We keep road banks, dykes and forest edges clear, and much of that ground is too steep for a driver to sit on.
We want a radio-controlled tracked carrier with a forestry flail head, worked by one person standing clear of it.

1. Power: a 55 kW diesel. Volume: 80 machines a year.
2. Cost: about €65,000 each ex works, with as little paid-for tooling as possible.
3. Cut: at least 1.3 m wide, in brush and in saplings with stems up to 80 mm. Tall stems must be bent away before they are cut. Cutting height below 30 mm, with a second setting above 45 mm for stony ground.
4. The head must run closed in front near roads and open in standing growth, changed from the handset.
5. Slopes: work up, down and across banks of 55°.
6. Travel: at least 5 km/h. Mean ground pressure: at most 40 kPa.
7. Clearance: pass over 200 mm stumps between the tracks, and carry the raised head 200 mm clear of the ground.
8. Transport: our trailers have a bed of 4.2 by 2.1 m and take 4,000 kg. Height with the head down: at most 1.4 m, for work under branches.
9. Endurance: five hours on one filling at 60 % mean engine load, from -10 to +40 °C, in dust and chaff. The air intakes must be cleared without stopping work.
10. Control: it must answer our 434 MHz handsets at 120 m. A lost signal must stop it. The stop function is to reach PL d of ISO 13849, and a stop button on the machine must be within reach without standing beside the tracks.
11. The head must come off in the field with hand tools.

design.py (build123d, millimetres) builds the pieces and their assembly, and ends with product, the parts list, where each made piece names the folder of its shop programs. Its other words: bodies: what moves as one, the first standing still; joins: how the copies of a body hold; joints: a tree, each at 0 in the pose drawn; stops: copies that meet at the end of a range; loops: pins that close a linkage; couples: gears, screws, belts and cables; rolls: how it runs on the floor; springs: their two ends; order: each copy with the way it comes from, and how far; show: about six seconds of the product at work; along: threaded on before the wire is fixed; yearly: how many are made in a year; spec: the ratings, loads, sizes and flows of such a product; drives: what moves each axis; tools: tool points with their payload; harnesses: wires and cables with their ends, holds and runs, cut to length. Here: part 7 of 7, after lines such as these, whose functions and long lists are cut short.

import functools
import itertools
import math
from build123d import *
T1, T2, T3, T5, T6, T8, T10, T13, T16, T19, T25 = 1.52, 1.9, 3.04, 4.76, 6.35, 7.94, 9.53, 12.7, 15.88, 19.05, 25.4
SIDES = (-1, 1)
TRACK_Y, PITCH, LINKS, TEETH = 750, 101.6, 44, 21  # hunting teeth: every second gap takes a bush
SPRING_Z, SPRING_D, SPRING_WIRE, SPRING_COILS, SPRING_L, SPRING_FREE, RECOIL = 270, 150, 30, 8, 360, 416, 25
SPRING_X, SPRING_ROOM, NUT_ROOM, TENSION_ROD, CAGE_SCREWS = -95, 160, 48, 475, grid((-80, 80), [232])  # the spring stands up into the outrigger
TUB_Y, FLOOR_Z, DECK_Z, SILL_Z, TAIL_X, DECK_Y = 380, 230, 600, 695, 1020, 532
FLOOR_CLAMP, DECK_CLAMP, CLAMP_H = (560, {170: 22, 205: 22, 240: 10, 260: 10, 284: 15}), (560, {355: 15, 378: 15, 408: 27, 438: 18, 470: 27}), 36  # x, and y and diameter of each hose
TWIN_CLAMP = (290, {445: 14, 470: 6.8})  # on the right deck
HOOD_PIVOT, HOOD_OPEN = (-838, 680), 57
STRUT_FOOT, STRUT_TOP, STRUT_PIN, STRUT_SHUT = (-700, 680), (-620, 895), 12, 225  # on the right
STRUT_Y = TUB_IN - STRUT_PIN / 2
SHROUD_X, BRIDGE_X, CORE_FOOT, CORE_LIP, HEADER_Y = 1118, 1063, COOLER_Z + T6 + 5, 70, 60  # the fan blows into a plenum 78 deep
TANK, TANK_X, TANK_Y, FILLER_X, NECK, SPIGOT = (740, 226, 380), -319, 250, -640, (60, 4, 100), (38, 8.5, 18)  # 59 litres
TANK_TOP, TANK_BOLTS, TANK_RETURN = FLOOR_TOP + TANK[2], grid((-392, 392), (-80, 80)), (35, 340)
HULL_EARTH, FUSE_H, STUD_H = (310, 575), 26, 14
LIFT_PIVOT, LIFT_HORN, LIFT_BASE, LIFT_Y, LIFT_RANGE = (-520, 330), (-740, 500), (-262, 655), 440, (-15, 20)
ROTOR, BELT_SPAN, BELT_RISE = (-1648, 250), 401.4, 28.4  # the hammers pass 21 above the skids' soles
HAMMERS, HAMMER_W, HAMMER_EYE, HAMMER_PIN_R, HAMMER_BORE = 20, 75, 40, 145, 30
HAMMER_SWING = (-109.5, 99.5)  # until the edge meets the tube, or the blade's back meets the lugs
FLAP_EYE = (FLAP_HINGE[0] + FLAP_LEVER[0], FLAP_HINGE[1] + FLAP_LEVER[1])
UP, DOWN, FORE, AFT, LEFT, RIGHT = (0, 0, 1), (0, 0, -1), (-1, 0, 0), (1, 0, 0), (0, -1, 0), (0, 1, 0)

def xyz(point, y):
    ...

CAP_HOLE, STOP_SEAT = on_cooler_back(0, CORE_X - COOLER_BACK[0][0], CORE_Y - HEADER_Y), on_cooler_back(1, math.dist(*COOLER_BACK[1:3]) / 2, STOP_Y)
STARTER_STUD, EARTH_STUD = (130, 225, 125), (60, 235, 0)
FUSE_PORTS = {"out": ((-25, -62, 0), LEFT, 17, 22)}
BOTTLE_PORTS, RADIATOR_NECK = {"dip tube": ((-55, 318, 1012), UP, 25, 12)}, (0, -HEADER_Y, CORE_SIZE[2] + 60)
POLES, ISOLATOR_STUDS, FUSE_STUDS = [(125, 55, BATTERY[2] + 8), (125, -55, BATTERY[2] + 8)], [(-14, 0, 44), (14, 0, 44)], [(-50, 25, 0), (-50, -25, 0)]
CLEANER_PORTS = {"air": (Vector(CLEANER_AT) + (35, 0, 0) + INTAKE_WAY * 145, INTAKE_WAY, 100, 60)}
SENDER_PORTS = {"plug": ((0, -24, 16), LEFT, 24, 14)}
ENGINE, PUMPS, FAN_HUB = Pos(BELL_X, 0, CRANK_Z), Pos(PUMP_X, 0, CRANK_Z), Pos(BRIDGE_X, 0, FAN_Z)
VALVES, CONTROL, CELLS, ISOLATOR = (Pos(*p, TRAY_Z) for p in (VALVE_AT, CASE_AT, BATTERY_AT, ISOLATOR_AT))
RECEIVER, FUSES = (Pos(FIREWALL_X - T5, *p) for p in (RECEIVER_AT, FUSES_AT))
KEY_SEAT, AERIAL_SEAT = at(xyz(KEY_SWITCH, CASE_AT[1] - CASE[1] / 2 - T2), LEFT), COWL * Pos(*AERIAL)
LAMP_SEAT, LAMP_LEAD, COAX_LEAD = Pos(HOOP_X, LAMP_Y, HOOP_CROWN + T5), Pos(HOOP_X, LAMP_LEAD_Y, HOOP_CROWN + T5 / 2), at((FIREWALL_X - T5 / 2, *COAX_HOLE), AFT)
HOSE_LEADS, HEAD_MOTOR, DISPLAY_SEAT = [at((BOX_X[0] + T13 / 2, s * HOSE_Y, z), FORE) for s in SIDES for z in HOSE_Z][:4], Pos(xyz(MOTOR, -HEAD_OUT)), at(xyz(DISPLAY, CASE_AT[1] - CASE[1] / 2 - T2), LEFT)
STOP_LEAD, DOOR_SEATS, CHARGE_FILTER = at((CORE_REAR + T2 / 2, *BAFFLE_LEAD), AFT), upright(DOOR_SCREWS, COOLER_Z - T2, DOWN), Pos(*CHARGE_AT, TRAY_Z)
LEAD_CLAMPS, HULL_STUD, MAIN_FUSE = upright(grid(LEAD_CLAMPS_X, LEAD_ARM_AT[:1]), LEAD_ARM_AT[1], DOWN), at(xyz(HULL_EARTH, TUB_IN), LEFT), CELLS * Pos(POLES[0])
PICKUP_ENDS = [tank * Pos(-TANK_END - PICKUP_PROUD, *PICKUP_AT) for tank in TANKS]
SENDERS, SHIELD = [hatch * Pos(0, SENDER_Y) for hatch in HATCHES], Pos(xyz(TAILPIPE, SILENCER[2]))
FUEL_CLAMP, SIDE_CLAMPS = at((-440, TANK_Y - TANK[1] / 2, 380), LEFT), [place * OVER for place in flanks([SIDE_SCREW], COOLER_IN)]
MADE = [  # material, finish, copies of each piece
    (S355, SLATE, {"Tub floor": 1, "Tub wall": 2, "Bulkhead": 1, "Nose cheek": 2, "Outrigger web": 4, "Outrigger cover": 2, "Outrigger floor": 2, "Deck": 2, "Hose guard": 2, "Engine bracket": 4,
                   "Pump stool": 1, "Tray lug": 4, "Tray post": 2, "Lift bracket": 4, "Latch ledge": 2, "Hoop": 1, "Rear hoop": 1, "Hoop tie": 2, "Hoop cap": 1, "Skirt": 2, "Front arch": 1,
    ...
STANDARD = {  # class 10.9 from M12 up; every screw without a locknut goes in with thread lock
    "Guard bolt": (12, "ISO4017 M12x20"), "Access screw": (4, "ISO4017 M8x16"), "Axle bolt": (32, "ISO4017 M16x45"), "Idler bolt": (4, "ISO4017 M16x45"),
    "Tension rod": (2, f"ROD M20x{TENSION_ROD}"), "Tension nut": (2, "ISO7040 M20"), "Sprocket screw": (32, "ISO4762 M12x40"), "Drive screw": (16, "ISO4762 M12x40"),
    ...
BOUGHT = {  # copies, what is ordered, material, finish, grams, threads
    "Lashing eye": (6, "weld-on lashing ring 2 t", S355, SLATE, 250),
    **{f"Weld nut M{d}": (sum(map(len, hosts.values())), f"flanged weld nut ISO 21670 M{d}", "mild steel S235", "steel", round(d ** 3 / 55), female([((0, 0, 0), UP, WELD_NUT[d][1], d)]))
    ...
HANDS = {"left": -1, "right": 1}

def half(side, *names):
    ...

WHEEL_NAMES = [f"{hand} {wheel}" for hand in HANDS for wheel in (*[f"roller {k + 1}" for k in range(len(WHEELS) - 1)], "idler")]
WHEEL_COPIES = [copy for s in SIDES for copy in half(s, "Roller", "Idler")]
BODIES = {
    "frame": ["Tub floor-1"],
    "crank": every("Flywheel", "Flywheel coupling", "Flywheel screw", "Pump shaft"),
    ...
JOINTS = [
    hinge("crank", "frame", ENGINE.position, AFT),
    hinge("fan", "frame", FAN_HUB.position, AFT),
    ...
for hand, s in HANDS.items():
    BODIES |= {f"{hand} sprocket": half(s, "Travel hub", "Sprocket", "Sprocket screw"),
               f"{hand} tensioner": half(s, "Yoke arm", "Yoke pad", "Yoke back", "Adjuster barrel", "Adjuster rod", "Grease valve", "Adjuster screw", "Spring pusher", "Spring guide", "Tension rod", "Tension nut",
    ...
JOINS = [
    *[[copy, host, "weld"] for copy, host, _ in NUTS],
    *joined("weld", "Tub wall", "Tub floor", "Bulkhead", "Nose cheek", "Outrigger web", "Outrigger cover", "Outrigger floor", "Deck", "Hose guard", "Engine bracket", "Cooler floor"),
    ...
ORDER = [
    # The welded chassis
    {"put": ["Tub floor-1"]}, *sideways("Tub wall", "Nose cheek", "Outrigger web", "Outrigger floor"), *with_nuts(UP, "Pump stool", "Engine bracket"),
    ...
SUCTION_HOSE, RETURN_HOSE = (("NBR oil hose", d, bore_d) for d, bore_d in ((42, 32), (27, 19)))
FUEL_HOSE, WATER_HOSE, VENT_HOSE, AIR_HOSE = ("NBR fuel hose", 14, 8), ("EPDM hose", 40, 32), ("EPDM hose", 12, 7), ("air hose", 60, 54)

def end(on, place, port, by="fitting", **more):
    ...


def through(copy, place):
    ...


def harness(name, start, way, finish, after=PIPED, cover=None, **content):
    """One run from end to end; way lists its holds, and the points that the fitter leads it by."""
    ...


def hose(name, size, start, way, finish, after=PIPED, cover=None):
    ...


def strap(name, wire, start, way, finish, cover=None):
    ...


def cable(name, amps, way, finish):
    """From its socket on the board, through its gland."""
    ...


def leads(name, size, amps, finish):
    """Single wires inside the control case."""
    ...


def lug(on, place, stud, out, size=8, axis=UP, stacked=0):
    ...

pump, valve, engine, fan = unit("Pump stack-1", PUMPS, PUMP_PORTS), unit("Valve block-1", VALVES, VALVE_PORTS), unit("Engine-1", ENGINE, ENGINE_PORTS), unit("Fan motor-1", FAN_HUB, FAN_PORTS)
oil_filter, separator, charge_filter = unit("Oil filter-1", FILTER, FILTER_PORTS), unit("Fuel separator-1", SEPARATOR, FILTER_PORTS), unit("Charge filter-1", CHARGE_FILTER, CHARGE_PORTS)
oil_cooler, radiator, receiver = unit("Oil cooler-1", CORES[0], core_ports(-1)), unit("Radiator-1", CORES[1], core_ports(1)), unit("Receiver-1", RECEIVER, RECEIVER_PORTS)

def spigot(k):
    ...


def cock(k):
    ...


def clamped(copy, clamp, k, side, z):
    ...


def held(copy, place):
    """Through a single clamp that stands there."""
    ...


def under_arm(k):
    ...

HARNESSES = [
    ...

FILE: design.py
    hose("filtered oil", RETURN_HOSE, spigot(0), [(260, -300, 610), (400, -440, 630), clamped("Deck clamp-1", DECK_CLAMP, 4, -1, DECK_Z), (780, -420, 800)], oil_filter("out"), cover="sleeve"),
    hose("suction", SUCTION_HOSE, cock(0), [], pump("suction")),
    hose("fuel", FUEL_HOSE, cock(1), [(-670, 115, 385), held("Fuel clamp-1", FUEL_CLAMP), (-300, 118, 395), (40, 122, 420), (105, 230, 460), (130, 330, 600),
                                      clamped("Twin clamp-1", TWIN_CLAMP, 0, 1, DECK_Z), (400, 465, 660)], separator("in"), cover="sleeve"),
    hose("filtered fuel", FUEL_HOSE, separator("out"), [], engine("fuel")),
    hose("spill", FUEL_HOSE, engine("spill"), [], spigot(2)),
    hose("hot water", WATER_HOSE, engine("hot"), [], radiator("top")),
    hose("cold water", WATER_HOSE, radiator("side"), [], engine("cold")),
    hose("overflow", VENT_HOSE, radiator("overflow"), [(1160, 300, 1088)], end("Coolant bottle-1", Pos(SHROUD_X - T5, 0, 0), BOTTLE_PORTS["dip tube"])),
    hose("intake", AIR_HOSE, end("Air cleaner-1", Pos(), CLEANER_PORTS["air"]), [], engine("air")),
    strap("Battery plus", ("PLUS", "35 mm2 red", 60), lug("Main fuse-1", MAIN_FUSE, (0, 0, FUSE_H), AFT), [(-190, 325, 820), (-182, 350, 730)], lug("Isolator-1", ISOLATOR, ISOLATOR_STUDS[0], RIGHT), "sleeve"),
    strap("Starter", ("MAIN", "35 mm2 red", 60), lug("Isolator-1", ISOLATOR, ISOLATOR_STUDS[1], AFT), under_arm(0), lug("Engine-1", ENGINE, STARTER_STUD, FORE), "sleeve"),
    strap("Earth", ("GND", "35 mm2 black", 60), lug("Battery-1", CELLS, POLES[1], AFT), [(-185, 200, 770), *under_arm(1), (195, 215, 600), (235, 230, 490)], lug("Engine-1", ENGINE, EARTH_STUD, FORE), "sleeve"),
    strap("Hull earth", ("GND", "35 mm2 black", 60), lug("Engine-1", ENGINE, EARTH_STUD, RIGHT, stacked=4), [], lug("Hull stud-1", Pos(HULL_STUD.position), (0, -8, 0), DOWN, axis=LEFT)),
    strap("Fuse feed", ("MAIN", "6 mm2 red", 11), lug("Isolator-1", ISOLATOR, ISOLATOR_STUDS[1], LEFT, stacked=4), [], lug("Fuse box-1", FUSES, FUSE_STUDS[0], DOWN, 6, FORE)),
    strap("Fuse earth", ("GND", "6 mm2 black", 11), lug("Battery-1", CELLS, POLES[1], LEFT, stacked=4), [(-200, 110, 870)], lug("Fuse box-1", FUSES, FUSE_STUDS[1], UP, 6, FORE)),
    cable("Valves", 1, [(-485, -90, 860), (-460, -20, 895)], valve("coils", "Deutsch 12")),
    cable("Stop", 0.1, [(-400, -50, 800), (-250, 100, 720), (-90, 180, 675), (20, 250, 672), (130, 400, 665), clamped("Twin clamp-1", TWIN_CLAMP, 1, 1, DECK_Z), (850, 465, 640), held("Cable clamp-1", SIDE_CLAMPS[1]),
                        through("Baffle grommet-1", STOP_LEAD), (1350, 438, 720), (1360, 420, 980)], end("Stop button-1", STOP_SEAT, ((0, 11, -34), RIGHT), "Deutsch 4", keyed="key D")),
    cable("Fuel sender", 0.02, [(-390, -100, 750), (-200, 20, 700), (-50, 120, 690)], end("Fuel sender-1", SENDERS[1], SENDER_PORTS["plug"], "Deutsch 2")),
    cable("Oil sender", 0.02, [(-250, -140, 750), (-100, -120, 700)], end("Oil sender-1", SENDERS[0], SENDER_PORTS["plug"], "Deutsch 3")),
    cable("Engine", 0.1, [(-370, -70, 780), (-150, 60, 715), (100, 170, 700)], engine("ecu", "Deutsch 4", keyed="key A")),
    cable("Receiver", 0.3, [(-340, -80, 800), (-190, 0, 810)], receiver("bus", "M12 8")),
    cable("Supply", 5.5, [(-310, -100, 785), (-160, -45, 785)], end("Fuse box-1", FUSES, FUSE_PORTS["out"], "Deutsch 4", keyed="key B")),
    cable("Tool pump", 0.9, [(-290, -115, 765), (-140, 0, 700), (-50, 0, 615)], pump("tool coils", "Deutsch 4", keyed="key C")),
    cable("Track pumps", 0.9, [(-250, -130, 775), (-130, -50, 720)], pump("track coils", "Deutsch 6", keyed="key B")),
    cable("Lamp", 1.5, [(-230, -130, 850), (-125, -95, 1010), through("Lamp grommet-1", LAMP_LEAD)], end("Work lamp-1", LAMP_SEAT, ((0, 50, 50), RIGHT), "lead")),
    leads("Key", "AWG18", 2.2, end("Key switch-1", KEY_SEAT, ((0, 0, -34), DOWN), "spade 4.8", pitch=10)),
    leads("Display", "AWG22", 0.2, end("Display-1", DISPLAY_SEAT, ((-16, 0, -24), DOWN), "Nano-Fit 2x2")),
    harness("Aerial", receiver("aerial", "SMA", fitted_in_place=True), [(-160, -150, 985), through("Coax grommet-1", COAX_LEAD)], end("Aerial-1", AERIAL_SEAT, ((0, 0, -16), DOWN), "SMA", after="Aerial nut-1"),
            cables=[{"kind": "coax RG58", "d": 5, "from": "a", "to": "b"}]),
]

product = {
    "name": "Radio-controlled tracked carrier with forestry flail head",
    "yearly": 80,
    "pieces": {
        **{name: {"folder": name.lower().replace(" ", "_"), "material": material, "finish": finish} for material, finish, pieces in MADE for name in pieces},
        **{name: {"bought": size} for name, (_, size) in STANDARD.items()},
        **{name: dict(zip(("bought", "material", "finish", "grams", "threads"), row[1:])) for name, row in BOUGHT.items()},
    },
    "bodies": BODIES,
    "joins": JOINS,
    "joints": JOINTS,
    "stops": [
        {"joint": "hood", "at": 0, "between": ["Hood foot-1", "Hood buffer-1"]},
        {"joint": "hood", "at": HOOD_OPEN, "between": ["Grille frame-1", "Tub wall-1"]},
        *[{"joint": f"hammer {k}", "at": end, "between": [f"Hammer-{k}", copy]} for k in range(1, HAMMERS + 1) for end, copy in zip(HAMMER_SWING, ("Rotor tube-1", f"Hammer lug-{2 * k}"))],
        *[{"joint": f"{hand} tensioner", "at": end, "between": half(s, *names)} for hand, s in HANDS.items() for end, *names in ((0, "Tension nut", "Cage plate"), (RECOIL, "Spring guide", "Cage plate"))],
    ],
    "loops": [
        *[{"between": [f"{hand} rod", "lift"], "at": xyz(LIFT_HORN, s * LIFT_Y), "axis": RIGHT} for hand, s in HANDS.items()],
        {"between": ["strut rod", "frame"], "at": xyz(STRUT_FOOT, STRUT_Y), "axis": RIGHT},
        {"between": ["flap rod", "flap"], "at": xyz(FLAP_EYE, 0), "axis": RIGHT},
    ],
    "couples": [
        {"follows": "rotor", "drive": "head motor", "between": ["Rotor pulley-1", "Motor pulley-1"], "belt": "Belt-1"},
        *[{"follows": name, "drive": f"{hand} sprocket", "between": [copy, *half(s, "Sprocket")], "belt": half(s, "Track chain")[0]}
          for hand, s in HANDS.items() for name, copy in zip(WHEEL_NAMES, WHEEL_COPIES) if name.startswith(hand)],
    ],
    "springs": [{"copy": half(s, "Recoil spring")[0], "from": ["frame", (SPRING_X + SPRING_L, s * TRACK_Y, SPRING_Z)], "to": [f"{hand} tensioner", (SPRING_X, s * TRACK_Y, SPRING_Z)]}
                for hand, s in HANDS.items()],
    "rolls": {"along": FORE, "wheels": [[f"{hand} sprocket", *half(s, "Sprocket")] for hand, s in HANDS.items()], "driven_by": "left sprocket"},
    "drives": [
        *[{"joint": f"{hand} sprocket", "by": half(s, "Travel motor", "Travel hub"), "rated": 2800, "peak": 4200, "speed": 516, "brake": True} for hand, s in HANDS.items()],
        {"joint": "lift", "by": ["Lift barrel-1", "Lift rod-1"], "rated": 14000, "peak": 16000, "speed": 12, "brake": True},
        {"joint": "head motor", "by": ["Head motor-1", "Motor shaft-1"], "rated": 170, "peak": 190, "speed": 14640},  # 45 cc at 270 and 300 bar, less 20 bar of charge pressure and 5% friction
        {"joint": "flap", "by": ["Flap barrel-1", "Flap rod-1"], "rated": 420, "peak": 445, "speed": 40, "brake": True},  # 60 bar on the rod side, at the shortest lever
        {"joint": "crank", "by": ["Engine-1", "Flywheel-1"], "rated": 210, "peak": 260, "speed": 15000},
        {"joint": "fan", "by": ["Fan motor-1", "Fan-1"], "rated": 12, "peak": 17, "speed": 15000},
    ],
    "tools": [{"on": "Tool plate-1", "at": xyz(ROTOR, 0), "payload_kg": 15}],
    "harnesses": HARNESSES,
    "order": ORDER,
    "show": [
        {"move": {"lift": lift, "flap": flap, "left sprocket": run, "right sprocket": run, "gauge roller": 2 * run, "head motor": 2 * spin, "crank": spin, "fan": spin}, "seconds": seconds}
        for lift, flap, run, spin, seconds in ((18, 120, 0, 240, 1.4), (1, 5, 0, 600, 1.4), (1, 5, 270, 1440, 2.4), (8, 100, 120, 1800, 1.4))
    ],
    "spec": {
        "grams": 3455000,
        "volts": 12,
        "flows": [{"of": fluid, "bar": 0.05, "in": (FILLER_X, s * TANK_Y, TANK_TOP + NECK[2] - 10), "out": tuple(outlet.position + (10, 0, 0)), "bore": 30}
                  for fluid, s, outlet in zip(("oil", "diesel"), SIDES, PICKUP_ENDS)],
        "loads": [{"joint": "rotor", "newton_metres": 230}, *[{"joint": f"{hand} sprocket", "newton_metres": 2800} for hand in HANDS]],
    },
}
